**Kick-off: DN50 lug butterfly valve with pneumatic actuator**

Builders of water-treatment and heating plant want a remotely switched shut-off valve that arrives as one tested unit. We will make 3,000 a year.

**Line**
- Water at 5 to 85 °C and 16 bar. Shell test at 24 bar, seat test at 17.6 bar.
- Fits between EN 1092 PN10/16 DN50 flanges (165 mm rim, four M16 bolts on 125 mm), 43 mm face to face to EN 558 series 20.
- Either pipe can be unbolted while the valve stays on the other. Fitters should need no loose gaskets.

**Drive**
- Plant air is 6 bar and can reach 8 bar. At 6 bar the drive must turn the valve against full line pressure with at least a quarter of its torque need in hand.
- If air fails, the valve need not move to a set position, but a fitter must be able to turn it with a common spanner.
- Travel is 90 degrees, each end settable by at least 4 degrees either way.
- 400,000 cycles between changes of wearing parts.

**Interfaces**
- Valve and actuator must part at an ISO 5211 F05 joint (50 mm bolt circle, 35 mm recess, 11 mm square), so that either can be replaced.
- The customer's solenoid valve goes on the side to VDI/VDE 3845: G1/8 ports 24 mm apart, M5 screws at the corners of 24 x 32 mm.
- Accessories go on top to the same standard: M5 on 80 x 30 mm, shaft 20 mm high.

**Room and handling**
- Pipes run close together. Apart from the solenoid valve, nothing may reach beyond the 165 mm width of the pipe flanges.
- No more than 250 mm above the pipe's axis.
- No more than 6 kg, since one fitter holds it while bolting.
- Open or shut must be readable from every side. Plant rooms are damp.

**Cost**
Works cost at most 90 euros, including tooling spread over five years.

# The design

## What water and air do to the parts

Line pressure on the shut disc gives 1.6 MPa x π x 27² = 3.7 kN, shared by two stem bearings. I estimate that a rubber-seated DN50 valve needs about 14 Nm, to be measured. With a quarter in hand the drive must give 17.5 Nm at 6 bar.

The strength case is 8 bar with the drive stalled against an end stop. That happens twice a cycle, so the rack teeth and their roots see reversing load.

## Choosing the layout

| Question | Chosen | Weighed against | Why it loses |
|---|---|---|---|
| Return | Air both ways | Spring return | Air must move the valve and load springs that can also move it: at least 35 Nm after friction. The bore grows from 48 to 61 mm or more for a function nobody asked for |
| Drive | Two pistons, two racks | One piston and rack | Same torque needs a 68 mm bore. Height rises to 247 of 250 mm, and 2.9 kN of tooth force lands on the pinion's bearings, where two racks cancel |
| Direction | Along the pipe | Across it | The actuator is 174 mm long and the limit is 165 mm |
| Seat | Rubber liner | Offset disc on a plastic seat ring | Water wets the body's machined seats, which would rust in iron, and the flanges need gaskets |
| Disc drive | Square in the hub | Cross pin | A pin needs holes through the wetted hub and stops the disc from centring itself |

Each 48 mm piston gives 1,810 mm² x 0.6 MPa = 1,086 N. On a 12 mm pitch radius, two give 26 Nm, and about 22 Nm after friction by estimate. At 8 bar it is 35 Nm before friction. The lever is the same through the whole stroke.

## Keeping water off the iron

The EPDM liner covers the bore and folds out over both faces. Its 84 mm flanges stand 1 mm proud of each face, so the pipe flanges squeeze them as gaskets. The body can therefore be ductile iron, which serves the cost target.

The disc is 55.2 mm across in a 54 mm bore, a squeeze of 0.6 mm all round. Rim and hub corners lie on one sphere with a rounded edge, which wedges the rubber aside. The driving square ends inside the hub, so both hub faces seal round plain bores.

The lugs are tapped right through, 34 mm. Each pipe has its own bolts and about 16.5 mm of thread.

## Carrying the disc in the neck

The 14 mm stem narrows to 10 mm below the driving square. The body's bore narrows in steps too, so both bushes and the stem go in from the top. Each bearing carries 1.83 kN: 9 MPa on the upper bush and 15 MPa on the 12.5 mm that the foot engages. Where the foot leaves the hub, 1.83 kN x 14.25 mm over 97 mm³ gives about 270 MPa. That calls for hardened 420 stainless.

A circlip on the stem sits below a washer held in the top flange, so pressure cannot drive the stem out. The neck puts the flange 136 mm above the axis. Its M6 bolts drop out downward and still clear the pipe flange's rim by 17 mm.

## Stopping at both ends

A cam on the pinion meets one M6 screw at each end of travel. The contact is about 12.5 mm from the axis, so a stall at 8 bar pushes with 35 Nm / 12.5 mm = 2.8 kN. With a stop set 5 degrees early, the edge of the screw's tip bears on the tilted face, the lever falls to 9.9 mm and the push rises to 3.5 kN.

About three quarters goes to the upper pinion bearing: 2.7 kN on 14 x 5 mm, or 39 MPa. A plain acetal ring is wrong there, so I use a steel-backed bush. The lower bearing runs in a 30 mm bore with a quarter of the load, and can be acetal.

## Casting the racks with their teeth

Steel racks screwed to pistons would add machining and joints to 6,000 pistons a year. I cast piston and rack in one. Three things help the casting bear the load:
- short pinion teeth, so the gaps are only 3 mm deep
- a rib of about 4 mm that bridges the gaps and passes 0.6 mm under the pinion
- a first gap that runs out in a curve toward the head

An acetal ring on the head and a pad behind the rack keep metal off the bore. They can be replaced with the end caps off and the stop screws backed out.

## Materials and processes at 3,000 a year

| Piece | Material | Process | What it asks of the shape |
|---|---|---|---|
| Body | Ductile iron, epoxy coated | Sand cast, machined | Parting in the mid plane, 2° draft, fillets |
| Liner | EPDM | Transfer moulded | Mould parts away from the seat |
| Disc | 316 stainless | Investment cast, ground, polished | Edge cast round, stock on the rim |
| Stem | 420 stainless | Turned, milled, hardened, ground | Diameters that step down |
| Housing | Aluminium 6063-T6, anodised | Extruded, machined, honed | One section holding bore, screw holes and air gallery |
| End caps, pistons | Aluminium A380 | Die cast | Draft, ribs, cored thick places |
| Pinion | C45, nickel plated | Turned, hobbed, broached | Run-out for the hob |
| Stop cam | C45, nickel plated | Laser cut, broached, quenched and tempered | One flat outline |
| Guide rings, rack pads, lower bearing, cam spacer, thrust washer | Acetal | Injection moulded | Thin walls, split rings |
| Top bush | Acetal | Turned | Plain sleeve |
| Indicator, flags | ABS | Injection moulded | One flag mould for two colours |
| Rating plate | Aluminium 5052 | Laser cut, painted | Flat |

The housing takes about 0.3 litre of metal: 0.8 kg in aluminium against 2.1 kg in iron. In iron the unit could pass 6 kg. A die-cast housing would need a large die with long cores; an extrusion die gives the same passages for less tooling.

I buy the O-rings, composite bushes, circlips, shims, plain washers, rivets, screws and nuts.

## Putting it together

1. Press the foot bush, then the neck bush, into the body. Slip in the top bush and rivet on the plate.
2. Fold in the liner, push in the disc and pass the stem down through both. Add O-ring, shim, circlip, washer and bore circlip, then test for pressure.
3. Press the upper bearing into the housing. Hold spacer and cam inside while the pinion enters from below, and secure it on top.
4. Start both pistons on the pinion together and wind them in. Fit caps and stops.
5. Set the actuator on the stem, with its slot in line with the groove in the stem's top. Tighten four bolts and screw on the indicator. Set both stops, then test the whole unit: air side, travel and seat.

## Checked against the brief

| Target | Verdict |
|---|---|
| Air up to 8 bar | Missed by the stop screws with one set 4° early; otherwise to be tested, as racks and cam have thin margins, see below |
| Water at 5 to 85 °C and 16 bar; tests at 24 and 17.6 bar | To be tested. Hoop stress in the thinnest ring wall at 24 bar is about 2.4 x 42 / 5 = 20 MPa |
| Flanges, 43 mm, no gaskets | Met in size: the iron measures 2 x 21.5 = 43 mm, with four M16 on 125 mm. The liner is 45 mm across its faces until squeezed; the shell test must show that it seals as a gasket |
| One pipe removable | Met for the bolting. What pressure the liner holds without a flange against it is to be tested. If it slips, hot water hits the fitter, so it must pass the 17.6 bar seat test that way. If it has to be bonded to the body to pass, a worn liner costs a body |
| A quarter of torque in hand | To be tested; 22 Nm against 14 Nm, both estimates |
| Turning without air | Met; the indicator must come off first, and its M6 screw has a hexagon head, so that the 10 mm spanner that fits the shaft's flats does both. A socket head would take a 4 mm hex key as well |
| Ends settable by 4° | Missed, as even 6 bar bends a stop screw set 4° early, see below. The room is there: at 5° the racks still clear the opposite pistons by 0.9 mm and the skirts clear the cap ribs by 1.1 mm |
| 400,000 cycles | To be tested |
| F05 joint, top accessories | Met; 50 mm bolt circle, 35 mm recess and 11 mm square below, M5 on 80 x 30 mm and a shaft 20 mm high on top |
| Solenoid pad | Met; G1/8 ports 24 mm apart, M5 at all four corners of 24 x 32 mm. Two diagonal holes would save tapping but shut out valves with four screws |
| Within 165 mm width | Met; 123 mm over the lugs, and the stop screws reach 44 mm from the axis |
| 250 mm height | Met; 227 mm |
| 6 kg | To be weighed; estimated at 4 to 5.5 kg |
| Readable from every side | Met, read against the pipe; the two yellow flags lie as the disc does, the two black ones across it |
| Damp rooms | Coatings and plating chosen for it; to be tested |
| 90 euros | Not costed; the sum, with tooling spread over five years, is due before release. Iron body, extruded housing, identical pistons and caps, and the shared flag mould serve it |

**Weak spots.** At 8 bar the cast racks reach an estimated ±118 MPa against a fatigue limit of about 138 MPa. The cam's hub reaches an estimated 283 MPa with the stops at 0 and 90 degrees, and more with one set early. At 4 degrees early the push is 3.5 kN, and 283 x 3.5 / 2.8 = 354 MPa would make a hub of untreated C45 yield, at 340 MPa. The cam is therefore quenched and tempered, which lifts the yield to about 490 MPa and costs a heat treatment. Both need endurance tests, run with a stop set 4 degrees early. The margin is thin for a cast rack and stays open until they are passed; if a rack cracks, it needs a stronger alloy, as the 48 mm bore has no room for a deeper back.

The stop screws are too weak for that setting. The push on the edge of the tip bends the stainless screw with up to 3.5 kN x 2.4 mm = 8.4 Nm. Over the 10.7 mm³ of its thread's core that is about 790 MPa, where cold-worked 304 yields at about 450 MPa. Even at 6 bar, 22 Nm / 10 mm = 2.2 kN gives 5.3 Nm and about 490 MPa. A tip that meets the tilted face nearer its middle, or a harder screw that stands the damp, has to be worked out.

The model below doesn't have such stop screws yet. They hold up release, and so does the liner until it has passed with one side open.

design.py (build123d, millimetres) builds the pieces and their assembly, and ends with product, the parts list, where each made piece names the folder of its shop programs. Its other words: bodies: what moves as one, the first standing still; joins: how the copies of a body hold; joints: a tree, each at 0 in the pose drawn; stops: copies that meet at the end of a range; couples: gears, screws, belts and cables; order: each copy with the way it comes from, and how far; show: about six seconds of the product at work; stands: false if it is held, hung or bolted down; mounted: what a wall, door or bench holds; yearly: how many are made in a year; spec: the ratings, loads, sizes and flows of such a product; turn: leaves its place by turning. Part 1 of 2:

FILE: design.py
"""Lug butterfly valve DN50 PN16 with a double-acting rack-and-pinion air actuator, drawn shut."""
import math
from functools import cache

from build123d import *


# Body. Heights are counted from the pipe's axis
AXIS_Z, TOP = 62, 136  # down to the floor, up to the top flange
FACE = 21.5  # half of 43 face to face, EN 558 series 20
RING_R, SHOULDER_R, SAND_DRAFT = 47.5, 52, 2
LUG_PCD, LUG_THREAD, LUG_SINK = 125, 16, 17  # EN 1092 PN16 DN50
LUG_TIP, LUG_W, LUG_HALF = 76.5, 28.5, 17
NECK_W, BOSS_W, WEB = 40, 25, (84, 121.5, 8)
FLUTE_R, FLUTE_END = 10, 106  # room for the bolt heads
FLANGE_D, MOUNT_PCD, MOUNT_HOLE, SPIGOT_D, SPIGOT_H = 65, 50, 6.6, 35, 3  # ISO 5211 F05
MOUNT_XY = MOUNT_PCD / 2 * math.cos(math.radians(45))
FLANGE_UNDER = 124
BOLT_SEAT, SEAT_FROM, SEAT_R = 125, (13, 11.5), 3.175  # flats milled under the flange for the bolt heads
SEAT_D, RECESS_D, RECESS_HALF = 64, 84, 18  # the liner's bed
POCKET_D, POCKET_FLOOR, POCKET_GROOVE_D, POCKET_GROOVE_W = 25, 125.2, 26.2, 1.3  # DIN 472 25 x 1.2
KEEPER_T, SHIM_T = 2.5, 1
KEEPER_Z = POCKET_FLOOR + SHIM_T + 1.15
POCKET_GROOVE_Z = KEEPER_Z + KEEPER_T
# The stem bore narrows in steps, so that each bush goes in from the top flange and lands on a shoulder
GLAND_D, GLAND_H, GLAND_LEAD, TOP_BUSH_L = 18, 3.2, 0.5, 12  # the O-ring lies on the top bush, under a shim
GLAND_FLOOR = POCKET_FLOOR - GLAND_H - TOP_BUSH_L
BUSH_L, BUSH_PRESS, BUSH_FROM, BUSH_LEAD = 15, 0.03, 34, 0.5
NECK_BORE, COLLAR_D, FOOT_BORE, BORE_PILOT, FOOT_END = 16, 15, 12, 8, -53
BUSH_TO, RELIEF_D = BUSH_FROM + BUSH_L, NECK_BORE + 2 * BUSH_LEAD
RELIEF_END, FOOT_MOUTH = BUSH_TO + 0.6 * BUSH_LEAD, BUSH_LEAD - BUSH_FROM
PLATE, PLATE_T, PLATE_Z, RIVET_PITCH = (36, 30), 0.61, 82, 30
RIVET_D, RIVET_L, RIVET_HOLE_DEPTH, RIVET_KNURL = 2.5, 6, 7, 0.02  # the knurl stands further out and cuts its own grooves; drawn smooth

# Liner, disc and stem
BORE_R, MOUTH_R, LIP_R, LINER_HALF, LIP_HALF = 27, 28, 31.5, 22.5, 21.3  # it stands proud of both faces and is the gasket
LAND_HALF, COLLAR_END = 12, 33.3  # the plain bore that the disc seals on, and the collars round the stem
SQUEEZE, HUB_SQUEEZE, STEM_SQUEEZE = 0.6, 0.9, 0.5  # of the liner by the disc's rim, its hub and the stem
DISC_R, HUB_D, HUB_END = BORE_R + SQUEEZE, 21, 26
RIM_HALF, DISC_HALF, EDGE_R, HUB_SINK = 2.1, 5, 1.5, 0.4
STEM_D, FOOT_D, SQUARE, RUN, SLIP = 14, 10, 11, 0.04, 0.08  # RUN comes off each shaft, SLIP off each square
DRIVE_D, DRIVE_TOP, DRIVE_END, DISC_PILOT, DISC_PILOT_END = 13.6, 2, -15, 11.3, -17.5  # the square ends inside the hub, so both sealing faces have round bores
STEM_ENDS, STEM_SQUARE_Z, FOOT_TOP = (1 - BUSH_TO, TOP + 16), TOP - SPIGOT_H, DRIVE_END + 1
STEM_CLIP = (13.4, POCKET_FLOOR + SHIM_T, 1.1)  # grooves: diameter, lower flank, width; DIN 471 14 x 1
MARK_W, MARK_H, PULL_SINK = 1.6, 1, 6  # a groove that lies as the disc does, and an M5 hole to draw the stem by
TOP_BUSH = (STEM_D + 0.1, GLAND_D - 0.06, TOP_BUSH_L)

# Actuator housing. Sizes are counted from its middle
SIDE, CORNER, HALF_L = 32.5, 6, 59
ACT_Z = AXIS_Z + TOP + SIDE
CYL_D, CYL_LEAD, LOWER_LEAD, UPPER_LEAD, LEAD_ANGLE = 48, 0.7, 0.5, 0.3, 30  # the bore, and lead-ins for O-rings and bush
PILOT_D, PILOT_H = SPIGOT_D - 0.1, SPIGOT_H - 0.5  # ISO 5211 F05 spigot, which centres the actuator on the valve
PAD_X, PAD_HALF_H, PAD_HALF_L, PAD_BLEND = -38.5, 23, 48.5, 2.3
PORT_Y, PAD_HOLE_Z = 12, 16  # NAMUR, VDI/VDE 3845: 24 x 32
PAD_HOLES = [(y, z) for y in (-PORT_Y, 0, PORT_Y) for z in (-PAD_HOLE_Z, PAD_HOLE_Z)]  # four fixing holes, two for the coding pin
PORT_D, PORT_PITCH, PORT_CORE, PORT_THREAD_L, PORT_SINK = 9.73, 0.907, 8.8, 8.5, 10.8  # G1/8
PORT_A_DEPTH, PORT_B_DEPTH, AIR_D = 10, 12.7, 3
GALLERY = (-26.5, 7)  # joins both end chambers
LINK_D, LINK_W, LINK_RISE = 8.5, 2.5, 2.7  # undercut from port B into the gallery
TOP_HOLES = (30, 80)  # VDI/VDE 3845 bracket
M5_HOLE, M6_HOLE = (5, 4.2, 8, 9.5), (6, 5, 10.5, 12)  # thread, core, thread depth, drilled depth
TAP_SINK = 0.3
CAP_SCREW_XY = 26
CAP_THREAD_L = 15
LOWER_BORE, UPPER_BORE, SPOT_D, SPOT_Z = 30, 14.5, 21, 24.2
SLEEVE_D, SLEEVE_L = 16, 5
SLEEVE_TOP = SPOT_Z + SLEEVE_L + 0.1
UPPER_SEAL_D, UPPER_SEAL_H = 16.9, 2.2  # the O-ring's seat under the thrust washer
STOP_X, STOP_Y, STOP_Z, STOP_L, STOP_SEAL_D, STOP_SEAL_H = 8.5, 13, 13.7, 35, 9.4, 1.8

# End cap
CAP_H, CAP_SEAT, CAP_CONE = 28, 7, ((42.2, 3.5), (29.7, 27))
DIMPLE_D, DIMPLE_H, SCALLOP_R = 16, 4, 5
CAP_WALL, CAP_ROOM_R, CAP_RIBS, CAP_RIB_Z, CAP_CORING = 3.5, 28, 4, 7, (29, 19)
CAP_GROOVE = (58.2, 62.6, 1.4)  # inside, outside, depth; the O-ring grips its inner wall

# Pinion, cam and pistons
MODULE, TEETH, SHIFT, BACKLASH, PRESSURE = 1.5, 16, 0.1, 0.1, math.radians(20)
PITCH_R, PITCH = MODULE * TEETH / 2, math.pi * MODULE
RACK_LINE = PITCH_R + SHIFT * MODULE
STUB = 0.75  # the pinion's tips are short, so that the rack's gaps are shallow and its back is deep
TIP_R, ROOT_R, STROKE = RACK_LINE + STUB * MODULE, RACK_LINE - 1.25 * MODULE, PITCH_R * math.pi / 2
PINION_ENDS, JOURNAL_D, JOURNAL_TOP, WAIST_D, GEAR_Z = (-34.5, SIDE + 20), 29.5, -25.3, 20, (-9.5, 10.5)
CAM_T, CAM_HUB_R, CAM_R, CAM_SQUARE, CAM_SQUARE_R, CAM_SEAT_D, CAM_PILOT = 6.35, 12.8, 16.6, 14.5, 2, 18, 14.8
CAM_SEAT_TOP, SPACER_Z, SPACER_D, END_PLAY = GEAR_Z[1] + 6, GEAR_Z[1] + CAM_T, 20, 0.25
THRUST_T, THRUST_D = 1.5, 22
LOWER_SEAL, LOWER_BAND = (26.8, -33.2, 2.65), (27.6, -29.5, 3.15)
PINION_CLIP = (13.4, SIDE + THRUST_T + SHIM_T, 1.1)
SOCKET_DEPTH, SOCKET_PILOT, SOCKET_PILOT_DEPTH = 19, 11.8, 20.5  # ISO 5211 double square 11
SLOT, TIP_HOLE, TIP_CENTRE = 4, (6, 5, 12, 14), 7  # VDI/VDE 3845 shaft end
SPANNER, SPANNER_L = 10, 12  # flats to turn it by without air
PISTON_Y, PISTON_D, HEAD_T, CROWN_T, SKIRT_D, SKIRT_L, HOLLOW_R, DIE_DRAFT = 26, 47.5, 13, 4, 43, 6, 18.8, 0.8
PISTON_SEAL, PISTON_BAND = (42.7, -5.9, 4), (44.9, -11.05, 3.15)
RACK_L, RACK_HALF, RACK_FRONT, RACK_R, RACK_STEP, RACK_GAPS = 49, 10, 9.7, 23.7, 6, range(-1, 6)
RIB_W, RIB_PLAY, RIB_DRAFT, GAP_R = 4, 0.6, 3, 0.6  # a rib runs along the rack under the pinion's teeth and bridges the gaps
RUN_OUT, RUN_OUT_R = 4.5, 5  # the first gap runs out in a curve toward the head, where the rack bends most
RACK_W = 2 * RACK_HALF + RIB_W
RACK_CORE_X, RACK_CORE, RACK_CORE_Z = 15.8, (12, 6.2), 11
RACK_LAND, RACK_ROOT = RACK_LINE - MODULE, TIP_R + 0.25 * MODULE
SHOE_X, SHOE_Z, SHOE_L, SHOE_W, BAND_PLAY = 21.5, 39, 8, 14, 0.15
PEG_D, PEG_L, PEG_PRESS, PEG_HOLE_DEPTH = 3, 2.5, 0.1, 3

# Indicator
KNOB_R, KNOB_Z, KNOB_H, KNOB_WALL, KNOB_DRAFT = 18.5, SIDE + 2, 20, 2, 0.7
KNOB_BOSS_D, KNOB_BOSS_H = 14, 0.4
FLAG_W, FLAG_X, FLAG_T = 8, 17.4, 1.6
FLAG_SUNK, FLAG_BARB, FLAG_ARM, FLAG_NOSE, FLAG_CATCH = 0.5, 0.6, 1.2, (2.8, 0.7), (15.3, 13.4)  # how a flag clips on

UP = (Align.CENTER, Align.CENTER, Align.MIN)
DOWN = (Align.CENTER, Align.CENTER, Align.MAX)


def lean(degrees):
    return math.tan(math.radians(degrees))


def drilled(d, depth):
    """The room that a 118 degree drill leaves, from z = 0 downward."""
    with BuildPart() as hole:
        with BuildSketch(Plane.XZ):
            Polygon((0, 0), (0, -depth - 0.3 * d), (d / 2, -depth), (d / 2, 0), align=None)
        revolve(axis=Axis.Z)
    return hole.part


def mouth(d, size, angle=45):
    """The chamfer of a hole that runs from z = 0 downward."""
    with BuildPart() as cone:
        Cone(d / 2 - 0.1, d / 2 + size, (size + 0.1) / lean(angle), align=DOWN)
    return cone.part


def tapped(thread, core, thread_depth, depth):
    with BuildPart() as hole:
        add(drilled(core, depth))
        Cylinder(thread / 2, thread_depth, align=DOWN)
        add(mouth(thread, TAP_SINK))
    return hole.part


def tube(inside, outside, length, z=0):
    with BuildPart() as ring:
        with BuildSketch(Plane.XY.offset(z)):
            Circle(outside / 2)
            Circle(inside / 2, mode=Mode.SUBTRACT)
        extrude(amount=length)
    return ring.part


def groove(d, z, width):
    return tube(d, d + 10, width, z)


def middle(of_groove):
    return of_groove[1] + of_groove[2] / 2


def flats(across, z, length):
    """What the cutter takes off a shaft to leave a square."""
    with BuildPart() as chips:
        with BuildSketch(Plane.XY.offset(z)):
            Rectangle(2 * across, 2 * across)
            Rectangle(across, across, mode=Mode.SUBTRACT)
        extrude(amount=length)
    return chips.part


def broach_square(across, corners):
    """A square whose corners are cut back to clear a shaft of that diameter."""
    a, b = across / 2, round(math.sqrt((corners / 2 + 0.15) ** 2 - (across / 2) ** 2), 2)
    return [(a, -b), (a, b), (b, a), (-b, a), (-a, b), (-a, -b), (-b, -a), (b, -a)]


def slab(sketch, height, edge):
    """A part of the body's pattern, drafted from the parting and rounded on top."""
    with BuildPart() as part:
        extrude(sketch, amount=height, taper=SAND_DRAFT)
        fillet(part.faces().sort_by(Axis.Z)[-1].edges(), edge)
    return part.part


def seams(builder):
    return [e for e in builder.edges(Select.NEW) if e.center().Z > 0.01]


@cache
def body_casting():
    """The body as cast, less its stock: y runs up the stem, z along the pipe."""
    with BuildSketch() as star:
        Circle(SHOULDER_R)
        Rectangle(70, 2 * SHOULDER_R, mode=Mode.INTERSECT)
        with PolarLocations(LUG_TIP / 2, 4, 45):
            Rectangle(LUG_TIP, LUG_W)
        Rectangle(NECK_W, TOP - 6, align=(Align.CENTER, Align.MIN))
        Rectangle(BOSS_W, AXIS_Z, align=(Align.CENTER, Align.MAX))
        fillet([v for v in star.vertices() if LUG_TIP < math.hypot(v.X, v.Y) < FLUTE_END], 6.5)
        fillet([v for v in star.vertices() if math.hypot(v.X, v.Y) < AXIS_Z + 2], 3.2)
    with BuildSketch() as ring:
        Circle(RING_R)
    with BuildSketch() as web:
        Rectangle(*WEB[:2])
    with BuildPart() as flutes:
        with Locations(*[Location((x, FLUTE_END, MOUNT_XY), (-90, 0, 0)) for x in (-MOUNT_XY, MOUNT_XY)]):
            Sphere(FLUTE_R)
            Cylinder(FLUTE_R, TOP - FLUTE_END, align=UP)
    with BuildPart() as flange:
        with BuildSketch(Plane.XZ.offset(-TOP)):
            Circle(FLANGE_D / 2)
        extrude(amount=TOP - FLANGE_UNDER + 2)
        split(bisect_by=Plane(origin=(0, FLANGE_UNDER, 0), z_dir=(0, 1, -lean(1.5))))
        fillet(flange.faces().filter_by(GeomType.PLANE).sort_by(Axis.Y)[0].edges(), 1)
        split(bisect_by=Plane.XY)
    with BuildPart() as body:
        add(slab(star.sketch, LUG_HALF, 2))
        add(flutes.part, mode=Mode.SUBTRACT)
        fillet([e for e in seams(body) if e.center().Y < BOLT_SEAT], 1.5)
        for part, blend in ((slab(ring.sketch, FACE, 1.5), 2), (slab(web.sketch, WEB[2], 2), 2.5), (flange.part, 2)):
            add(part)
            fillet(seams(body), blend)
        mirror(about=Plane.XY)
    return body.part


def make_body():
    top = Plane.ZX.offset(TOP)
    with BuildPart() as body:
        add(body_casting())
        Cylinder(SEAT_D / 2, 2 * FACE, mode=Mode.SUBTRACT)
        with Locations(Plane.XY.offset(RECESS_HALF), Plane.YX.offset(RECESS_HALF)):
            Cylinder(RECESS_D / 2, FACE, align=UP, mode=Mode.SUBTRACT)
        with PolarLocations(LUG_PCD / 2, 4, 45):
            Hole(LUG_THREAD / 2)
        with Locations(Plane.XY.offset(LUG_HALF), Plane.YX.offset(LUG_HALF)), PolarLocations(LUG_PCD / 2, 4, 45):
            add(mouth(LUG_THREAD, (LUG_SINK - LUG_THREAD) / 2), mode=Mode.SUBTRACT)
        with Locations(top):
            Cylinder(SPIGOT_D / 2, SPIGOT_H, align=DOWN, mode=Mode.SUBTRACT)
            Cylinder(POCKET_D / 2, TOP - POCKET_FLOOR, align=DOWN, mode=Mode.SUBTRACT)
            with PolarLocations(MOUNT_PCD / 2, 4, 45):
                Cylinder(MOUNT_HOLE / 2, TOP - FLANGE_UNDER, align=DOWN, mode=Mode.SUBTRACT)
        with Locations(Plane.ZX.offset(POCKET_FLOOR)):
            add(mouth(GLAND_D, GLAND_LEAD, LEAD_ANGLE), mode=Mode.SUBTRACT)
        with BuildSketch():  # the stem bore: gland, relief, lead-in and seat of the neck bush, the liner's collars, lead-in and seat of the foot bush
            steps = [(0, TOP), (GLAND_D, TOP), (GLAND_D, GLAND_FLOOR), (RELIEF_D, GLAND_FLOOR), (RELIEF_D, RELIEF_END), (NECK_BORE, BUSH_TO), (NECK_BORE, BUSH_FROM), (COLLAR_D, BUSH_FROM),
                     (COLLAR_D, FOOT_MOUTH), (FOOT_BORE + 2 * BUSH_LEAD, FOOT_MOUTH), (FOOT_BORE, -BUSH_FROM), (FOOT_BORE, -BUSH_TO), (BORE_PILOT, -BUSH_TO), (BORE_PILOT, FOOT_END), (0, FOOT_END - 0.3 * BORE_PILOT)]
            Polygon(*[(d / 2, y) for d, y in steps[::-1]], align=None)
        revolve(axis=Axis.Y, mode=Mode.SUBTRACT)
        with Locations(Plane.ZX.offset(POCKET_GROOVE_Z)):
            Cylinder(POCKET_GROOVE_D / 2, POCKET_GROOVE_W, align=UP, mode=Mode.SUBTRACT)
        for side in (Plane.XY, Plane.XY.rotated((0, 180, 0))):  # seats of the bolt heads
            with BuildSketch(side.offset(SEAT_FROM[1])):
                with Locations(*[(s * (SEAT_FROM[0] + 12), BOLT_SEAT - SEAT_R) for s in (-1, 1)]):
                    SlotCenterToCenter(24, 2 * SEAT_R)
            extrude(amount=FLANGE_D / 2, mode=Mode.SUBTRACT)
        with Locations((0, PLATE_Z, LUG_HALF)), GridLocations(RIVET_PITCH, 0, 2, 1):
            add(drilled(RIVET_D, RIVET_HOLE_DEPTH), mode=Mode.SUBTRACT)
    return body.part


def make_liner():
    # as moulded, without the dents that disc and stem press into it
    flat = HUB_END - HUB_SQUEEZE
    half = [(BORE_R, LAND_HALF), (MOUTH_R, LIP_HALF), (LIP_R, LIP_HALF), (LIP_R + 0.3, LINER_HALF), (RECESS_D / 2, LINER_HALF), (RECESS_D / 2, RECESS_HALF), (SEAT_D / 2, RECESS_HALF)]
    with BuildPart() as liner:
        with BuildSketch(Plane.XZ) as section:
            Polygon(*[(r, -z) for r, z in half], *half[::-1], align=None)
            fillet([v for v in section.vertices() if abs(v.X - MOUTH_R) < 0.01], 1.8)
            fillet([v for v in section.vertices() if abs(v.Y) > FACE], 0.8)
        revolve(axis=Axis.Z)
        with BuildPart() as pads:  # the hub's ends seal on them
            with BuildSketch(Plane.YZ):
                Polygon((flat, -LAND_HALF), (MOUTH_R + 1, -20), (MOUTH_R + 1, 20), (flat, LAND_HALF), align=None)
                mirror(about=Plane.YZ)
            extrude(amount=MOUTH_R, both=True)
            Cylinder(MOUTH_R + 0.5, 2 * FACE, mode=Mode.INTERSECT)
        for side, stem in ((Plane.ZX, STEM_D), (Plane.XZ, FOOT_D)):
            with Locations(side.offset(COLLAR_END)):  # collars key it in the stem bores, and undersized holes grip the stem
                Cylinder(COLLAR_D / 2, COLLAR_END - MOUTH_R, align=DOWN)
                Cylinder(stem / 2 - STEM_SQUEEZE, COLLAR_END, align=DOWN, mode=Mode.SUBTRACT)
                add(mouth(stem - 2 * STEM_SQUEEZE, STEM_SQUEEZE, 8), mode=Mode.SUBTRACT)
    return liner.part


def disc_casting(rim=0, ends=0):
    """Rim and hub are cut to one sphere, whose edge is rounded all the way, so that it wedges the rubber aside; the hub's ends are then cut flat."""
    hub, collar, out = HUB_D / 2 - 0.3, HUB_D / 2 + 0.2, DISC_R + 4
    with BuildPart() as disc:
        with BuildSketch(Plane.XZ):
            Polygon((0, -DISC_HALF), (out, -RIM_HALF), (out, RIM_HALF), (0, DISC_HALF), align=None)
        revolve(axis=Axis.Z)
        with BuildSketch() as section:  # the hub, with a collar at each end
            half = [(hub, HUB_END - 7), (collar, HUB_END - 5), (collar, out + 4), (0, out + 4)]
            Polygon(*[(r, -y) for r, y in half[::-1]], *half, align=None)
            fillet([v for v in section.vertices() if abs(v.Y) < HUB_END], 3)
        revolve(axis=Axis.Y)
        fillet(disc.edges(Select.NEW).filter_by(lambda e: abs(e.center().Z) > 1), 1.5)
        Sphere(DISC_R + rim, mode=Mode.INTERSECT)
        fillet([e for face in disc.faces().filter_by(GeomType.SPHERE) for e in face.edges() if abs(e.center().Z) > 1], EDGE_R + rim)
        Box(3 * DISC_R, 2 * (HUB_END + ends), 2 * HUB_D, mode=Mode.INTERSECT)
    return disc.part


def make_disc():
    with BuildPart() as disc:
        add(disc_casting())
        with Locations(Plane.ZX.offset(HUB_END)):
            Cylinder(STEM_D / 2, HUB_END - DRIVE_TOP, align=DOWN, mode=Mode.SUBTRACT)
            add([drilled(STEM_D - 0.5, HUB_END - DRIVE_TOP + 0.6), drilled(DISC_PILOT, HUB_END - DISC_PILOT_END), mouth(STEM_D, HUB_SINK)], mode=Mode.SUBTRACT)
        with Locations(Plane.XZ.offset(HUB_END)):
            add([drilled(FOOT_D, HUB_END), mouth(FOOT_D, HUB_SINK)], mode=Mode.SUBTRACT)
        with BuildSketch(Plane.ZX.offset(DRIVE_END)):
            Polygon(*broach_square(SQUARE, DRIVE_D), align=None)
        extrude(amount=HUB_END, mode=Mode.SUBTRACT)
    return disc.part


def make_stem():
    low, high = STEM_ENDS
    foot, drive, shaft = (FOOT_D - RUN) / 2, DRIVE_D / 2, (STEM_D - RUN) / 2
    with BuildPart() as stem:
        with BuildSketch(Plane.XZ):
            Polygon((0, low), (foot - 0.8, low), (foot, low + 1.5), (foot, FOOT_TOP), (drive - 0.5, FOOT_TOP), (drive, FOOT_TOP + 0.5), (drive, DRIVE_TOP + 0.5), (shaft, DRIVE_TOP + 1.5),
                    (shaft, high - 1), (shaft - 1, high), (0, high), align=None)
        revolve(axis=Axis.Z)
        add([groove(*STEM_CLIP), flats(SQUARE - SLIP, low, DRIVE_TOP + 0.5 - low), flats(SQUARE - SLIP, STEM_SQUARE_Z, high)], mode=Mode.SUBTRACT)
        with Locations((0, 0, high)):
            add(tapped(*M5_HOLE), mode=Mode.SUBTRACT)
            Cone(0, PULL_SINK / 2, PULL_SINK / 2, align=DOWN, mode=Mode.SUBTRACT)
            Box(STEM_D, MARK_W, MARK_H, align=DOWN, mode=Mode.SUBTRACT)
    return stem.part


def make_top_bush():
    """A slip fit: it guides the stem and is the floor of the O-ring's gland."""
    return tube(*TOP_BUSH)


def make_rating_plate():
    with BuildPart() as plate:
        with BuildSketch():
            RectangleRounded(*PLATE, 2)
            with GridLocations(RIVET_PITCH, 0, 2, 1):
                Circle(RIVET_D / 2 + 0.1, mode=Mode.SUBTRACT)
        extrude(amount=PLATE_T)
    return plate.part


def actuator_outline():
    with BuildSketch() as outline:
        Rectangle(2 * SIDE, 2 * SIDE)
        chamfer(outline.vertices(), CORNER)
        fillet(outline.vertices(), 2)
    return outline.sketch


def housing_section(bore=CYL_D):
    """The extruded profile; its y is the housing's z."""
    with BuildSketch() as section:
        add(actuator_outline())
        Rectangle(-PAD_X, 2 * PAD_HALF_H, align=(Align.MAX, Align.CENTER))
        fillet(section.vertices().group_by(Axis.X)[0], 1)
        fillet([v for v in section.vertices() if abs(v.X + SIDE) < 0.01 and abs(v.Y) < PAD_HALF_H + 0.01], 0.5)
        Circle(bore / 2, mode=Mode.SUBTRACT)
        with Locations(GALLERY):
            Circle(AIR_D / 2, mode=Mode.SUBTRACT)
        with GridLocations(2 * CAP_SCREW_XY, 2 * CAP_SCREW_XY, 2, 2):
            Circle(M5_HOLE[1] / 2, mode=Mode.SUBTRACT)
    return section.sketch


def make_housing():
    pad = Plane(origin=(PAD_X, 0, 0), x_dir=(0, -1, 0), z_dir=(-1, 0, 0))
    with BuildPart() as housing:
        with BuildSketch(Plane.XZ):
            add(housing_section())
        extrude(amount=HALF_L, both=True)
        for end in (Plane.XZ.offset(HALF_L), Plane.ZX.offset(HALF_L)):
            with Locations(end):
                add(mouth(CYL_D, CYL_LEAD, LEAD_ANGLE), mode=Mode.SUBTRACT)
                with GridLocations(2 * CAP_SCREW_XY, 2 * CAP_SCREW_XY, 2, 2):
                    Cylinder(M5_HOLE[0] / 2, CAP_THREAD_L, align=DOWN, mode=Mode.SUBTRACT)
        with BuildSketch(), Locations(*[(-SIDE, s * HALF_L) for s in (-1, 1)]):  # the pad ends short of the caps
            RectangleRounded(10, 2 * (HALF_L - PAD_HALF_L), PAD_BLEND, align=(Align.MAX, Align.CENTER))
        extrude(amount=SIDE, both=True, mode=Mode.SUBTRACT)
        with Locations(pad):
            with Locations(*[(-y, z) for y, z in PAD_HOLES]):
                add(tapped(*M5_HOLE), mode=Mode.SUBTRACT)
            for u, depth in ((PORT_Y, PORT_A_DEPTH), (-PORT_Y, PORT_B_DEPTH)):
                with Locations((u, 0)):
                    CounterSinkHole(PORT_D / 2, PORT_SINK / 2, PORT_THREAD_L, 90)
                    Cylinder(PORT_CORE / 2, depth, align=DOWN, mode=Mode.SUBTRACT)
            with Locations((PORT_Y, 0)):  # A feeds the room between the pistons
                Cylinder(AIR_D / 2, -PAD_X, align=DOWN, mode=Mode.SUBTRACT)
        with BuildSketch(pad.offset(-PORT_B_DEPTH)):  # B feeds the gallery
            with Locations((-PORT_Y, LINK_RISE / 2)):
                SlotCenterToCenter(LINK_RISE, LINK_D, rotation=90)
        extrude(amount=LINK_W, mode=Mode.SUBTRACT)
        with Locations((0, 0, -SIDE)):
            Cylinder(PILOT_D / 2, PILOT_H, align=DOWN)
        Cylinder(LOWER_BORE / 2, SIDE + PILOT_H, align=DOWN, mode=Mode.SUBTRACT)
        for d, z in ((SPOT_D, SPOT_Z), (SLEEVE_D, SLEEVE_TOP), (UPPER_BORE, SIDE)):
            Cylinder(d / 2, z, align=UP, mode=Mode.SUBTRACT)
        for d, lead, z in ((LOWER_BORE, LOWER_LEAD, -SIDE - PILOT_H), (SLEEVE_D, UPPER_LEAD, SPOT_Z)):
            with Locations(Plane.YX.offset(-z)):
                add(mouth(d, lead, LEAD_ANGLE), mode=Mode.SUBTRACT)
        with Locations(Plane.YX.offset(SIDE)), PolarLocations(MOUNT_PCD / 2, 4, 45):
            add(tapped(*M6_HOLE), mode=Mode.SUBTRACT)
        with Locations((0, 0, SIDE)):
            Cylinder(UPPER_SEAL_D / 2, UPPER_SEAL_H, align=DOWN, mode=Mode.SUBTRACT)
            add(mouth(UPPER_SEAL_D, UPPER_LEAD, LEAD_ANGLE), mode=Mode.SUBTRACT)
            with GridLocations(*TOP_HOLES, 2, 2):
                add(tapped(*M5_HOLE), mode=Mode.SUBTRACT)
        with Locations(Plane.YZ.offset(SIDE)), Locations((-STOP_Y, STOP_Z), (STOP_Y, STOP_Z)):
            CounterBoreHole(M6_HOLE[0] / 2, STOP_SEAL_D / 2, STOP_SEAL_H, 18)
    return housing.part


def make_end_cap():
    (r0, z0), (r1, z1) = CAP_CONE
    roof, floor = z1 - CAP_WALL, CAP_H - DIMPLE_H - CAP_WALL
    with BuildPart() as room:
        with BuildSketch(Plane.XZ) as section:
            Polygon((0, 0), (CAP_ROOM_R, 0), (CAP_ROOM_R - 0.8, roof), (DIMPLE_D / 2 + CAP_WALL + 1, roof + 1), (DIMPLE_D / 2 + CAP_WALL - 2, floor), (0, floor), align=None)
            fillet([v for v in section.vertices() if v.X > 1 and v.Y > 1], 3)
        revolve(axis=Axis.Z)
        with BuildSketch(Plane.XY.offset(CAP_RIB_Z)):
            with PolarLocations(0, CAP_RIBS // 2, 180 / CAP_RIBS, 180):
                Rectangle(2 * SIDE, 1.6)
        extrude(amount=CAP_H, taper=-2, mode=Mode.SUBTRACT)
        fillet([e for e in room.edges(Select.NEW) if e.center().Z > CAP_RIB_Z + 0.1], 0.8)
    with BuildPart() as cap:
        extrude(actuator_outline(), amount=CAP_H, taper=1)
        with BuildSketch(Plane.XZ) as dome:
            with BuildLine():
                Polyline((0, CAP_H), (0, 0), (r0 + 1, 0), (r0, z0), (r1, z1))
                TangentArc((0, CAP_H), (r1, z1), tangent=(1, 0))
            make_face()
            fillet([v for v in dome.vertices() if abs(v.X - r1) < 0.01], 2.5)
            Polygon((0, CAP_H - DIMPLE_H), (DIMPLE_D / 2 - 0.2, CAP_H - DIMPLE_H), (DIMPLE_D / 2, CAP_H + 1), (0, CAP_H + 1), align=None, mode=Mode.SUBTRACT)
            fillet([v for v in dome.vertices() if 1 < v.X < DIMPLE_D], 1)
        revolve(axis=Axis.Z, mode=Mode.INTERSECT)
        add(room.part, mode=Mode.SUBTRACT)
        add(tube(*CAP_GROOVE), mode=Mode.SUBTRACT)
        with PolarLocations(0, 4), GridLocations(0, 2 * CAP_CORING[1], 1, 2), Locations((CAP_CORING[0], 0)):
            Cone(1.8, 1.3, 9, align=UP, mode=Mode.SUBTRACT)
        with GridLocations(2 * CAP_SCREW_XY, 2 * CAP_SCREW_XY, 2, 2):
            Cone(2.7, 2.95, CAP_SEAT, align=UP, mode=Mode.SUBTRACT)
            with Locations((0, 0, CAP_SEAT)):
                Cone(SCALLOP_R - 0.3, SCALLOP_R + 0.5, CAP_H - CAP_SEAT, align=UP, mode=Mode.SUBTRACT)
    return cap.part


def rack_gap(run_out=0):
    """The room for a tooth of the pinion, closed below by the rib."""
    half = lambda x: PITCH / 4 + BACKLASH / 2 + (RACK_LINE - x) * math.tan(PRESSURE)
    with BuildPart() as gap:
        with BuildSketch(Plane.XZ) as profile:
            Polygon((-RACK_ROOT, -half(RACK_ROOT) - run_out), (-RACK_LAND, -half(RACK_LAND) - 1.5 * run_out), (-RACK_LAND, half(RACK_LAND)), (-RACK_ROOT, half(RACK_ROOT)), align=None)
            for end, radius in ((0, RUN_OUT_R if run_out else GAP_R), (-1, GAP_R)):
                fillet(profile.vertices().group_by(Axis.X)[0].sort_by(Axis.Y)[end], radius)
        extrude(amount=RACK_W, both=True)
        split(bisect_by=Plane(origin=(-RACK_ROOT, RIB_PLAY - GEAR_Z[0], 0), z_dir=(lean(RIB_DRAFT), -1, 0)))
        fillet(gap.faces().sort_by(Axis.Y)[-1].edges().sort_by(Axis.X)[:-1], GAP_R - 0.1)
    return gap.part


def piston_casting(stock=0):
    """z = 0 is the head's inner face, and y points down. The rack stands on it, solid behind its teeth, since the air pushes off its line."""
    rim = PISTON_D / 2 + stock
    back = -HEAD_T - SKIRT_L
    with BuildPart() as pockets:
        with BuildSketch(Plane.XY.offset(back)) as between_ribs:
            Circle(HOLLOW_R)
            with Locations((0, -RACK_HALF + 3), (0, RACK_HALF - 3)):
                Rectangle(CYL_D, 1.8, mode=Mode.SUBTRACT)
            fillet(between_ribs.vertices().filter_by(lambda v: abs(v.Y) > 1), 2.5)
        extrude(amount=-back - CROWN_T, taper=2.5)
        fillet(pockets.edges().group_by(Axis.Z)[-1], 1.2)
    with BuildPart() as piston:
        with BuildSketch(Plane.XZ) as head:
            Polygon((0, 0), (0, back), (SKIRT_D / 2 - 0.2, back), (SKIRT_D / 2, -HEAD_T), (rim + stock / 2, -HEAD_T), (rim, 0), align=None)
            fillet([v for v in head.vertices() if abs(v.X - SKIRT_D / 2) < 0.01], 0.8)
        revolve(axis=Axis.Z)
        add(pockets.part, mode=Mode.SUBTRACT)
        with BuildSketch():
            Circle(RACK_R)
            with Locations((-RACK_FRONT, RIB_W / 2)):
                Rectangle(CYL_D, RACK_W, align=(Align.MAX, Align.CENTER), mode=Mode.INTERSECT)
            with Locations((-RACK_R, 0)):  # keeps port A open behind the rack
                Circle(AIR_D / 2, mode=Mode.SUBTRACT)
        extrude(amount=RACK_L, taper=DIE_DRAFT)
        fillet([e for e in piston.edges() if (e.center() - Vector(-RACK_FRONT, RIB_W / 2, 0)).length < 0.1], 2)
        with BuildSketch(Plane.XY.offset(back)):  # cores out the rack's root
            with Locations((-RACK_CORE_X, 0)):
                SlotOverall(*RACK_CORE, rotation=90)
        extrude(amount=RACK_CORE_Z - back, taper=2.5, mode=Mode.SUBTRACT)
        with Locations((-RACK_LAND, 0, RACK_STEP)):
            Box(RACK_LAND, CYL_D, RACK_L, align=(Align.MIN, Align.CENTER, Align.MIN), mode=Mode.SUBTRACT)
        first, *others = [(0, 0, PISTON_Y + k * PITCH) for k in RACK_GAPS]
        for gap, places in ((rack_gap(RUN_OUT), [first]), (rack_gap(), others)):
            with Locations(*places):
                add(gap, mode=Mode.SUBTRACT)
    return piston.part


def make_piston():
    with BuildPart() as piston:
        add(piston_casting())
        add([groove(*PISTON_SEAL), groove(*PISTON_BAND)], mode=Mode.SUBTRACT)
        with Locations((-SHOE_X, 0, SHOE_Z)):
            Box(10, CYL_D, SHOE_L + 0.2, align=(Align.MAX, Align.CENTER, Align.CENTER), mode=Mode.SUBTRACT)
        with Locations(Location((-SHOE_X, 0, SHOE_Z), (0, -90, 0))):
            add(drilled(PEG_D, PEG_HOLE_DEPTH), mode=Mode.SUBTRACT)
    return piston.part


def split_band(seat, bore):
    """An open acetal ring that springs into its groove and runs in that bore."""
    with BuildPart() as band:
        add(tube(seat[0], bore - BAND_PLAY, seat[2] - 0.15))
        Box(bore, 1.5, 10, align=(Align.MIN, Align.CENTER, Align.CENTER), mode=Mode.SUBTRACT)
    return band.part


def make_guide_ring():
    return split_band(PISTON_BAND, CYL_D)


def make_lower_bearing():
    return split_band(LOWER_BAND, LOWER_BORE)


def make_rack_pad():
    """Lies in the rack's seat at z = 0, held by its peg; its back runs in the cylinder."""
    with BuildPart() as pad:
        with BuildSketch():
            Rectangle(SHOE_L, SHOE_W)
        extrude(amount=CYL_D / 2 - SHOE_X, taper=1)
        with Locations((0, 0, -SHOE_X)):
            Cylinder(CYL_D / 2 - 0.05, 2 * SHOE_L, rotation=(0, 90, 0), mode=Mode.INTERSECT)
        Cylinder((PEG_D + PEG_PRESS) / 2, PEG_L, align=DOWN)
        chamfer(pad.edges().sort_by(Axis.Z)[0], 0.4)
    return pad.part


def gear_outline():
    base = PITCH_R * math.cos(PRESSURE)
    involute = lambda a: math.tan(a) - a
    thick = PITCH / 2 + 2 * SHIFT * MODULE * math.tan(PRESSURE) - BACKLASH
    flank = [(r, thick / 2 / PITCH_R + involute(PRESSURE) - involute(math.acos(base / r))) for r in (base + 0.05, (base + PITCH_R) / 2, PITCH_R, (PITCH_R + TIP_R) / 2, TIP_R)]
    flank = [(r * math.cos(a), r * math.sin(a)) for r, a in flank]
    foot = (ROOT_R - 0.2, flank[0][1] + 0.4)
    with BuildSketch() as tooth:
        with BuildLine():
            Spline(*flank)
            TangentArc(flank[0], foot, tangent=(-1, -0.1))
            Polyline(foot, (foot[0], 0))
            TangentArc((TIP_R, 0), flank[-1], tangent=(0, 1))
            mirror(about=Plane.XZ)
        make_face()
    with BuildSketch() as gear:
        Circle(ROOT_R)
        with PolarLocations(0, TEETH):
            add(tooth.sketch)
    return gear.sketch


def socket_star():
    """The corners of two squares at 45 degrees, and the points where their sides cross."""
    reach = (SQUARE / 2 / math.cos(math.pi / 4), SQUARE / 2 / math.cos(math.pi / 8))
    return [(reach[k % 2] * math.cos(k * math.pi / 8), reach[k % 2] * math.sin(k * math.pi / 8)) for k in range(16)]


def pinion_profile():
    """Radius and height of the turned blank, from the top down."""
    low, high = PINION_ENDS
    shaft, seat, journal = (STEM_D - RUN) / 2, CAM_SEAT_D / 2, JOURNAL_D / 2
    return [(shaft - 0.6, high), (shaft, high - 1), (shaft, CAM_SEAT_TOP), (seat - 0.5, CAM_SEAT_TOP), (seat, CAM_SEAT_TOP - 0.5), (seat, GEAR_Z[1]), (TIP_R, GEAR_Z[1]), (TIP_R, GEAR_Z[0]),
            (WAIST_D / 2, GEAR_Z[0]), (WAIST_D / 2, JOURNAL_TOP), (journal, JOURNAL_TOP), (journal, low)]


def make_pinion():
    low, high = PINION_ENDS
    with BuildPart() as pinion:
        with BuildSketch(Plane.XZ):
            Polygon((0, low), *pinion_profile()[::-1], (0, high), align=None)
        revolve(axis=Axis.Z)
        add(groove(WAIST_D, GEAR_Z[0], GEAR_Z[1] - GEAR_Z[0]), mode=Mode.SUBTRACT)
        with BuildSketch(Plane.XY.offset(GEAR_Z[0])):
            add(gear_outline())
        extrude(amount=GEAR_Z[1] - GEAR_Z[0])
        add([groove(*g) for g in (LOWER_SEAL, LOWER_BAND, PINION_CLIP)], mode=Mode.SUBTRACT)
        add(flats(CAM_SQUARE - SLIP, GEAR_Z[1], CAM_T), mode=Mode.SUBTRACT)
        with Locations((0, 0, high)):
            add(tapped(*TIP_HOLE), mode=Mode.SUBTRACT)
            Cone(0, TIP_CENTRE / 2, TIP_CENTRE / 2, align=DOWN, mode=Mode.SUBTRACT)
            Box(STEM_D, SLOT, SLOT, align=DOWN, mode=Mode.SUBTRACT)
            with GridLocations(0, SPANNER - SLIP + STEM_D, 1, 2):
                Box(STEM_D, STEM_D, SPANNER_L, align=DOWN, mode=Mode.SUBTRACT)
        with Locations(Plane.YX.offset(-low)):
            add(drilled(SOCKET_PILOT, SOCKET_PILOT_DEPTH), mode=Mode.SUBTRACT)
        with BuildSketch(Plane.XY.offset(low)):
            Polygon(*socket_star(), align=None)
        extrude(amount=SOCKET_DEPTH, mode=Mode.SUBTRACT)
    return pinion.part


def cam_outline():
    with BuildSketch() as cam:
        Circle(CAM_R)
        with Locations((STOP_X, -STOP_X)):  # the faces that meet the stop screws
            Rectangle(2 * CAM_R, 2 * CAM_R, align=(Align.MAX, Align.MIN), mode=Mode.INTERSECT)
        Circle(CAM_HUB_R)
    return cam.sketch


def make_stop_cam():
    with BuildPart() as cam:
        with BuildSketch():
            add(cam_outline())
            Circle(CAM_PILOT / 2, mode=Mode.SUBTRACT)
            RectangleRounded(CAM_SQUARE, CAM_SQUARE, CAM_SQUARE_R, mode=Mode.SUBTRACT)
        extrude(amount=CAM_T)
    return cam.part


def make_cam_spacer():
    """The inner thrust washer: it keeps the cam on its square."""
    height, bore = SPOT_Z - SPACER_Z - END_PLAY, STEM_D / 2 + 0.15
    with BuildPart() as spacer:
        Cone(SPACER_D / 2, SPACER_D / 2 - height * lean(1), height, align=UP)
        Cone(bore + height * lean(1), bore, height, align=UP, mode=Mode.SUBTRACT)
    return spacer.part


def make_thrust_washer():
    return tube(STEM_D + 0.2, THRUST_D, THRUST_T)


def make_indicator():
    roof, skirt = KNOB_H - KNOB_WALL, KNOB_R - KNOB_WALL
    with BuildPart() as knob:
        with BuildSketch():
            Circle(KNOB_R)
        extrude(amount=KNOB_H, taper=KNOB_DRAFT)
        fillet(knob.edges().sort_by(Axis.Z)[-1], 1.5)
        Cone(skirt, skirt - roof * lean(KNOB_DRAFT), roof, align=UP, mode=Mode.SUBTRACT)
        fillet(knob.edges().filter_by_position(Axis.Z, roof - 0.01, roof + 0.01), 0.8)
        with BuildSketch():  # a flat behind each flag, where its lower barb catches
            with PolarLocations(FLAG_CATCH[0] + 0.8, 4, 45):
                Rectangle(1.6, FLAG_W + 1.5)
        extrude(amount=roof + 0.5, taper=-KNOB_DRAFT)
        with Locations((0, 0, KNOB_H)):
            Cylinder(KNOB_BOSS_D / 2, KNOB_BOSS_H, align=UP)
        with BuildSketch(Plane.XY.offset(roof)):  # a collar round the shaft, and two keys in its slot
            Circle(STEM_D / 2 + 1.3)
            Circle(STEM_D / 2 + 0.1, mode=Mode.SUBTRACT)
            Rectangle(STEM_D + 1, SLOT - 0.2, rotation=-45)
            Rectangle(STEM_D, 1.5, rotation=-45, mode=Mode.SUBTRACT)
            Circle(3.3, mode=Mode.SUBTRACT)
        extrude(amount=-3)
        Hole(3.3)
        with BuildSketch():  # seats of the four flags
            with PolarLocations(FLAG_X + 2, 4, 45):
                Rectangle(4, FLAG_W + 0.1)
        extrude(amount=KNOB_H, taper=-KNOB_DRAFT, mode=Mode.SUBTRACT)
        with PolarLocations(0, 4, 45):
            with Locations((FLAG_CATCH[1] + 2, 0, KNOB_H)):
                Box(10, FLAG_W + 0.6, 2 * FLAG_SUNK, mode=Mode.SUBTRACT)
            with Locations((FLAG_CATCH[1] - 1, 0, KNOB_H)):
                Box(2, FLAG_W + 0.6, 2 * (FLAG_SUNK + FLAG_BARB + 0.1), mode=Mode.SUBTRACT)
    return knob.part


def make_flag():
    """A clip that shows how the disc stands: x outward, y up the indicator, z across."""
    low, high, x, top = 0, KNOB_H - FLAG_SUNK, FLAG_X, FLAG_X - KNOB_H * lean(KNOB_DRAFT)
    (foot, head), (nose, flare) = (catch - 0.05 for catch in FLAG_CATCH), FLAG_NOSE
    with BuildPart() as flag:
        with BuildSketch() as section:
            Polygon((x, low), (foot, low), (foot, low + FLAG_BARB), (foot - 0.4, low + FLAG_BARB), (foot - nose, low - flare), (foot - nose, low - FLAG_ARM), (x + FLAG_T, low - FLAG_ARM),
                    (top + FLAG_T, high + FLAG_ARM), (head - nose, high + FLAG_ARM), (head - nose, high + flare), (head - 0.4, high - FLAG_BARB), (head, high - FLAG_BARB), (head, high), (top, high), align=None)
            fillet(section.vertices().sort_by(Axis.X)[-2:], 1)
        extrude(amount=FLAG_W, taper=0.5)
    return flag.part


# Standard parts
def shank(d, length):
    with BuildPart() as rod:
        Cylinder(d / 2, length, align=DOWN)
        chamfer(rod.edges().sort_by(Axis.Z)[0], 0.6)
    return rod.part


def hexagon(across, height, z=0):
    with BuildPart() as prism:
        with BuildSketch(Plane.XY.offset(z)):
            RegularPolygon(across / 2, 6, major_radius=False)
        extrude(amount=height)
    return prism.part


def hex_head(height):
    with BuildPart() as head:
        Cylinder(5.8, height, align=UP)
        chamfer(head.edges().filter_by(GeomType.CIRCLE), 0.7)
        add(hexagon(10, height), mode=Mode.INTERSECT)
    return head.part


def make_cap_screw():
    with BuildPart() as screw:
        Cylinder(4.25, 5, align=UP)
        chamfer(screw.edges().sort_by(Axis.Z)[-1], 0.4)
        add(hexagon(4, 2.75, 2.25), mode=Mode.SUBTRACT)
        add(shank(5, 20))
    return screw.part


def make_mounting_bolt():
    with BuildPart() as bolt:
        add([hex_head(4), shank(6, 20)])
    return bolt.part


def make_stop_screw():
    with BuildPart() as screw:
        add(shank(6, STOP_L))
        add(hexagon(3, 3.5, -3.5), mode=Mode.SUBTRACT)
    return screw.part


def make_lock_nut():
    with BuildPart() as nut:
        add(hex_head(5.2))
        Hole(3)
    return nut.part


def make_indicator_screw():
    with BuildPart() as screw:
        add([hex_head(4), shank(6, 12)])
    return screw.part


def make_rivet():
    with BuildPart() as rivet:
        Cylinder(2.5, 0.9, align=UP)
        fillet(rivet.edges().sort_by(Axis.Z)[-1], 0.7)
        Cylinder((RIVET_D + RIVET_KNURL) / 2, RIVET_L, align=DOWN)
        Cylinder(0.7, 3, mode=Mode.SUBTRACT)
    return rivet.part


def make_o_ring(bore, cord):
    # at its free size, not squeezed
    with BuildPart() as ring:
        Torus((bore + cord) / 2, cord / 2)
    return ring.part


def make_shaft_circlip():
    inner = STEM_CLIP[0] / 2
    with BuildPart() as clip:
        with BuildSketch():
            with Locations((0, 0.4)):
                Circle(inner + 1.7)
            with Locations((0, -inner - 0.5)):
                Rectangle(10, 6)
            Circle(inner + 3.5, mode=Mode.INTERSECT)
            Circle(inner, mode=Mode.SUBTRACT)
            Rectangle(3.3, 2 * inner, align=(Align.CENTER, Align.MAX), mode=Mode.SUBTRACT)
            with Locations((-3.3, -7.8), (3.3, -7.8)):
                Circle(0.85, mode=Mode.SUBTRACT)
        extrude(amount=1)
    return clip.part


def make_bore_circlip():
    outer = POCKET_GROOVE_D / 2
    with BuildPart() as clip:
        with BuildSketch():
            Circle(outer)
            with Locations((0, -0.5)):
                Circle(outer - 2.2, mode=Mode.SUBTRACT)
            with Locations((0, -outer + 1)):
                Rectangle(13, 8)
            Circle(outer, mode=Mode.INTERSECT)
            Rectangle(5.2, outer, align=(Align.CENTER, Align.MAX), mode=Mode.SUBTRACT)
            with Locations((-4.6, -9.8), (4.6, -9.8)):
                Circle(1, mode=Mode.SUBTRACT)
        extrude(amount=1.2)
    return clip.part

if __name__ == "__main__":
    stem, pinion = Pos(0, 0, AXIS_Z), Pos(0, 0, ACT_Z)
    valve = stem * Rot(90, 0, 0)
    pistons = [pinion * Rot(0, 0, turn) * Pos(0, -PISTON_Y, 0) * Rot(-90, 0, 0) for turn in (0, 180)]
    caps = [pinion * Rot(turn, 0, 0) * Pos(0, 0, HALF_L) for turn in (90, -90)]
    stops = [pinion * Pos(SIDE, y, STOP_Z) * Rot(0, 90, 0) for y in (STOP_Y, -STOP_Y)]
    knob = pinion * Pos(0, 0, KNOB_Z)
    flag_at = lambda turn: knob * Rot(0, 0, turn) * Rot(90, 0, 0) * Pos(0, 0, -FLAG_W / 2)
    corners = [(-1, -1), (1, -1), (1, 1), (-1, 1)]
    piston, cap, flag, cap_screw, clip, shim = make_piston(), make_end_cap(), make_flag(), make_cap_screw(), make_shaft_circlip(), tube(STEM_D, 20, SHIM_T)
    assembly = Compound(children=[
        valve * make_body(),  # Body-1
        valve * make_liner(),  # Liner-1
        valve * make_disc(),  # Disc-1
        stem * make_stem(),  # Stem-1
        stem * Pos(0, 0, -BUSH_TO) * tube(FOOT_D, FOOT_BORE + BUSH_PRESS, BUSH_L),  # Foot bush-1
        stem * Pos(0, 0, BUSH_FROM) * tube(STEM_D, NECK_BORE + BUSH_PRESS, BUSH_L),  # Neck bush-1
        stem * Pos(0, 0, GLAND_FLOOR) * make_top_bush(),  # Top bush-1
        stem * Pos(0, 0, POCKET_FLOOR - GLAND_H / 2) * make_o_ring(13.5, 2.5),  # Stem O-ring-1
        stem * Pos(0, 0, POCKET_FLOOR) * shim,  # Shim ring-1
        stem * Pos(0, 0, STEM_CLIP[1] + 0.05) * clip,  # Shaft circlip-1
        stem * Pos(0, 0, KEEPER_Z) * tube(15, 24, KEEPER_T),  # Retaining washer-1
        stem * Pos(0, 0, POCKET_GROOVE_Z + 0.05) * make_bore_circlip(),  # Bore circlip-1
        valve * Pos(0, PLATE_Z, LUG_HALF) * make_rating_plate(),  # Rating plate-1
        *[valve * Pos(s * RIVET_PITCH / 2, PLATE_Z, LUG_HALF + PLATE_T) * make_rivet() for s in (-1, 1)],  # Plate rivet
        pinion * make_housing(),  # Housing-1
        *[stem * Pos(a * MOUNT_XY, b * MOUNT_XY, BOLT_SEAT) * Rot(180, 0, 0) * make_mounting_bolt() for a, b in corners],  # Mounting bolt
        *[at * cap for at in caps],  # End cap
        *[at * Pos(0, 0, CAP_GROOVE[2] / 2) * make_o_ring(58, 1.8) for at in caps],  # Cap O-ring
        *[at * Pos(a * CAP_SCREW_XY, b * CAP_SCREW_XY, CAP_SEAT) * cap_screw for at in caps for a, b in corners],  # Cap screw
        *[at * piston for at in pistons],  # Piston
        *[at * Pos(0, 0, middle(PISTON_SEAL)) * make_o_ring(42.5, 3) for at in pistons],  # Piston O-ring
        *[at * Pos(0, 0, PISTON_BAND[1] + 0.075) * make_guide_ring() for at in pistons],  # Guide ring
        *[at * Pos(-SHOE_X, 0, SHOE_Z) * Rot(0, -90, 0) * make_rack_pad() for at in pistons],  # Rack pad
        pinion * make_pinion(),  # Pinion-1
        pinion * Pos(0, 0, middle(LOWER_SEAL)) * make_o_ring(26.5, 2),  # Lower pinion O-ring-1
        pinion * Pos(0, 0, LOWER_BAND[1] + 0.075) * make_lower_bearing(),  # Lower bearing-1
        pinion * Pos(0, 0, SIDE - UPPER_SEAL_H / 2) * make_o_ring(14, 1.8),  # Upper pinion O-ring-1
        pinion * Pos(0, 0, SPOT_Z) * tube(STEM_D, SLEEVE_D + BUSH_PRESS, SLEEVE_L),  # Upper bearing-1
        pinion * Pos(0, 0, SPACER_Z) * make_cam_spacer(),  # Cam spacer-1
        pinion * Pos(0, 0, GEAR_Z[1]) * make_stop_cam(),  # Stop cam-1
        pinion * Pos(0, 0, SIDE) * make_thrust_washer(),  # Thrust washer-1
        pinion * Pos(0, 0, SIDE + THRUST_T) * shim,  # Shim ring-2
        pinion * Pos(0, 0, PINION_CLIP[1] + 0.05) * clip,  # Shaft circlip-2
        *[at * Pos(0, 0, STOP_X + STOP_L - SIDE) * make_stop_screw() for at in stops],  # Stop screw
        *[at * Pos(0, 0, -STOP_SEAL_H / 2) * make_o_ring(5, 2) for at in stops],  # Stop O-ring
        *[at * tube(6.4, 12, 1.6) for at in stops],  # Stop washer
        *[at * Pos(0, 0, 1.6) * make_lock_nut() for at in stops],  # Lock nut
        knob * Rot(0, 0, 45) * make_indicator(),  # Indicator-1
        *[flag_at(turn) * flag for turn in (0, 180)],  # Flag
        *[flag_at(turn) * flag for turn in (90, 270)],  # Blank flag
        knob * Pos(0, 0, KNOB_H + KNOB_BOSS_H) * make_indicator_screw(),  # Indicator screw-1
    ])


def made(folder, material, finish, **more):
    return {"folder": folder, "material": material, "finish": finish, **more}


def stainless(name):
    return {"bought": name, "material": "stainless steel 304", "finish": "stainless"}


def o_ring(size, rubber="NBR"):
    return {"bought": f"ORING {size}", "material": f"rubber {rubber}", "finish": "black rubber"}


def put(*copies, way=None, travel=None, **more):
    return {"put": list(copies), **({"from": way, "travel": travel} if way else {}), **more}


def piston_group(k, out):
    return {"group": f"piston {k}", "steps": [put(f"Piston-{k}"), put(f"Piston O-ring-{k}", way=[0, out, 0], travel=25), put(f"Guide ring-{k}", way=[0, out, 0], travel=20),
                                              put(f"Rack pad-{k}", way=[out, 0, 0], travel=15)]}


def cap_steps(k, out):
    return [{"group": f"cap {k}", "steps": [put(f"End cap-{k}"), put(f"Cap O-ring-{k}", way=[0, -out, 0], travel=10)]}, put(f"@cap {k}", way=[0, out, 0], travel=30),
            put(*[f"Cap screw-{4 * k - n}" for n in range(4)], way=[0, out, 0], travel=45)]


ABOVE, BELOW, FRONT, BEHIND = [0, 0, 1], [0, 0, -1], [0, -1, 0], [1, 0, 0]
BUSH = {"material": "mild steel strip with sintered bronze and PTFE lining", "finish": "tin-plated steel"}
CLIP = {"material": "stainless spring steel 301", "finish": "stainless", "flexible": True}
PORT_A, PORT_B = ([PAD_X + 2, y, ACT_Z] for y in (-PORT_Y, PORT_Y))

product = {
    "name": "Lug butterfly valve DN50 with pneumatic actuator",
    "yearly": 3000,
    "pieces": {
        "Body": made("body", "ductile iron", "#0f6fc0 paint"),
        "Liner": made("liner", "rubber EPDM", "black rubber"),
        "Disc": made("disc", "stainless steel 316", "stainless"),
        "Stem": made("stem", "stainless steel 420", "stainless"),
        "Top bush": made("top_bush", "acetal (POM)", "white plastic"),
        "Rating plate": made("rating_plate", "aluminium 5052-H32", "black paint"),
        "Housing": made("housing", "aluminium 6063-T6", "anodised aluminium",
                        threads=[{"male": False, "d": 6, "pitch": 1, "from": [SIDE - STOP_SEAL_H, y, STOP_Z], "to": [SIDE - 12, y, STOP_Z]} for y in (STOP_Y, -STOP_Y)]),
        "End cap": made("end_cap", "aluminium A380", "#1f4aa8 paint"),
        "Piston": made("piston", "aluminium A380", "aluminium"),
        "Guide ring": made("guide_ring", "acetal (POM)", "white plastic", flexible=True),
        "Rack pad": made("rack_pad", "acetal (POM)", "white plastic"),
        "Pinion": made("pinion", "steel C45", "nickel"),
        "Lower bearing": made("lower_bearing", "acetal (POM)", "white plastic", flexible=True),
        "Cam spacer": made("cam_spacer", "acetal (POM)", "white plastic"),
        "Thrust washer": made("thrust_washer", "acetal (POM)", "white plastic"),
        "Stop cam": made("stop_cam", "steel C45", "nickel"),  # quenched and tempered before plating
        "Indicator": made("indicator", "ABS", "black plastic"),
        "Flag": made("flag", "ABS", "#fbc91c plastic"),
        "Blank flag": made("flag", "ABS", "black plastic"),
        "Foot bush": {"bought": "wrapped composite bush 10 x 12 x 15", **BUSH},
        "Neck bush": {"bought": "wrapped composite bush 14 x 16 x 15", **BUSH},
        "Upper bearing": {"bought": "wrapped composite bush 14 x 16 x 5", **BUSH},  # its joint lies toward the stop screws, off the load
        "Shaft circlip": {"bought": "shaft circlip DIN 471 14 x 1, groove 13.4 x 1.1", **CLIP},
        "Bore circlip": {"bought": "bore circlip DIN 472 25 x 1.2, groove 26.2 x 1.3", **CLIP},
        "Retaining washer": stainless("small washer ISO 7092 14, 15 x 24 x 2.5"),
        "Shim ring": stainless("shim ring 14 x 20 x 1, stainless, DIN 988"),
        "Plate rivet": stainless("hammer-drive rivet 2.5 x 6, knurled"),
        "Stem O-ring": o_ring("13.5x2.5", "EPDM"),
        "Cap O-ring": o_ring("58x1.8"),
        "Piston O-ring": o_ring("42.5x3"),
        "Lower pinion O-ring": o_ring("26.5x2"),
        "Upper pinion O-ring": o_ring("14x1.8"),
        "Stop O-ring": o_ring("5x2"),  # the washer crushes it into the screw's thread, whose valleys take the spare rubber; the thread is drawn plain
        "Mounting bolt": stainless("ISO4017 M6x20"),
        "Cap screw": stainless("ISO4762 M5x20"),
        "Stop screw": stainless("ISO4026 M6x35"),
        "Stop washer": stainless("ISO7089 M6"),
        "Lock nut": stainless("ISO4032 M6"),
        "Indicator screw": stainless("ISO4017 M6x12"),  # snug on the ABS (0.5 Nm), with a dry polyamide locking patch (DIN 267-28)
    },
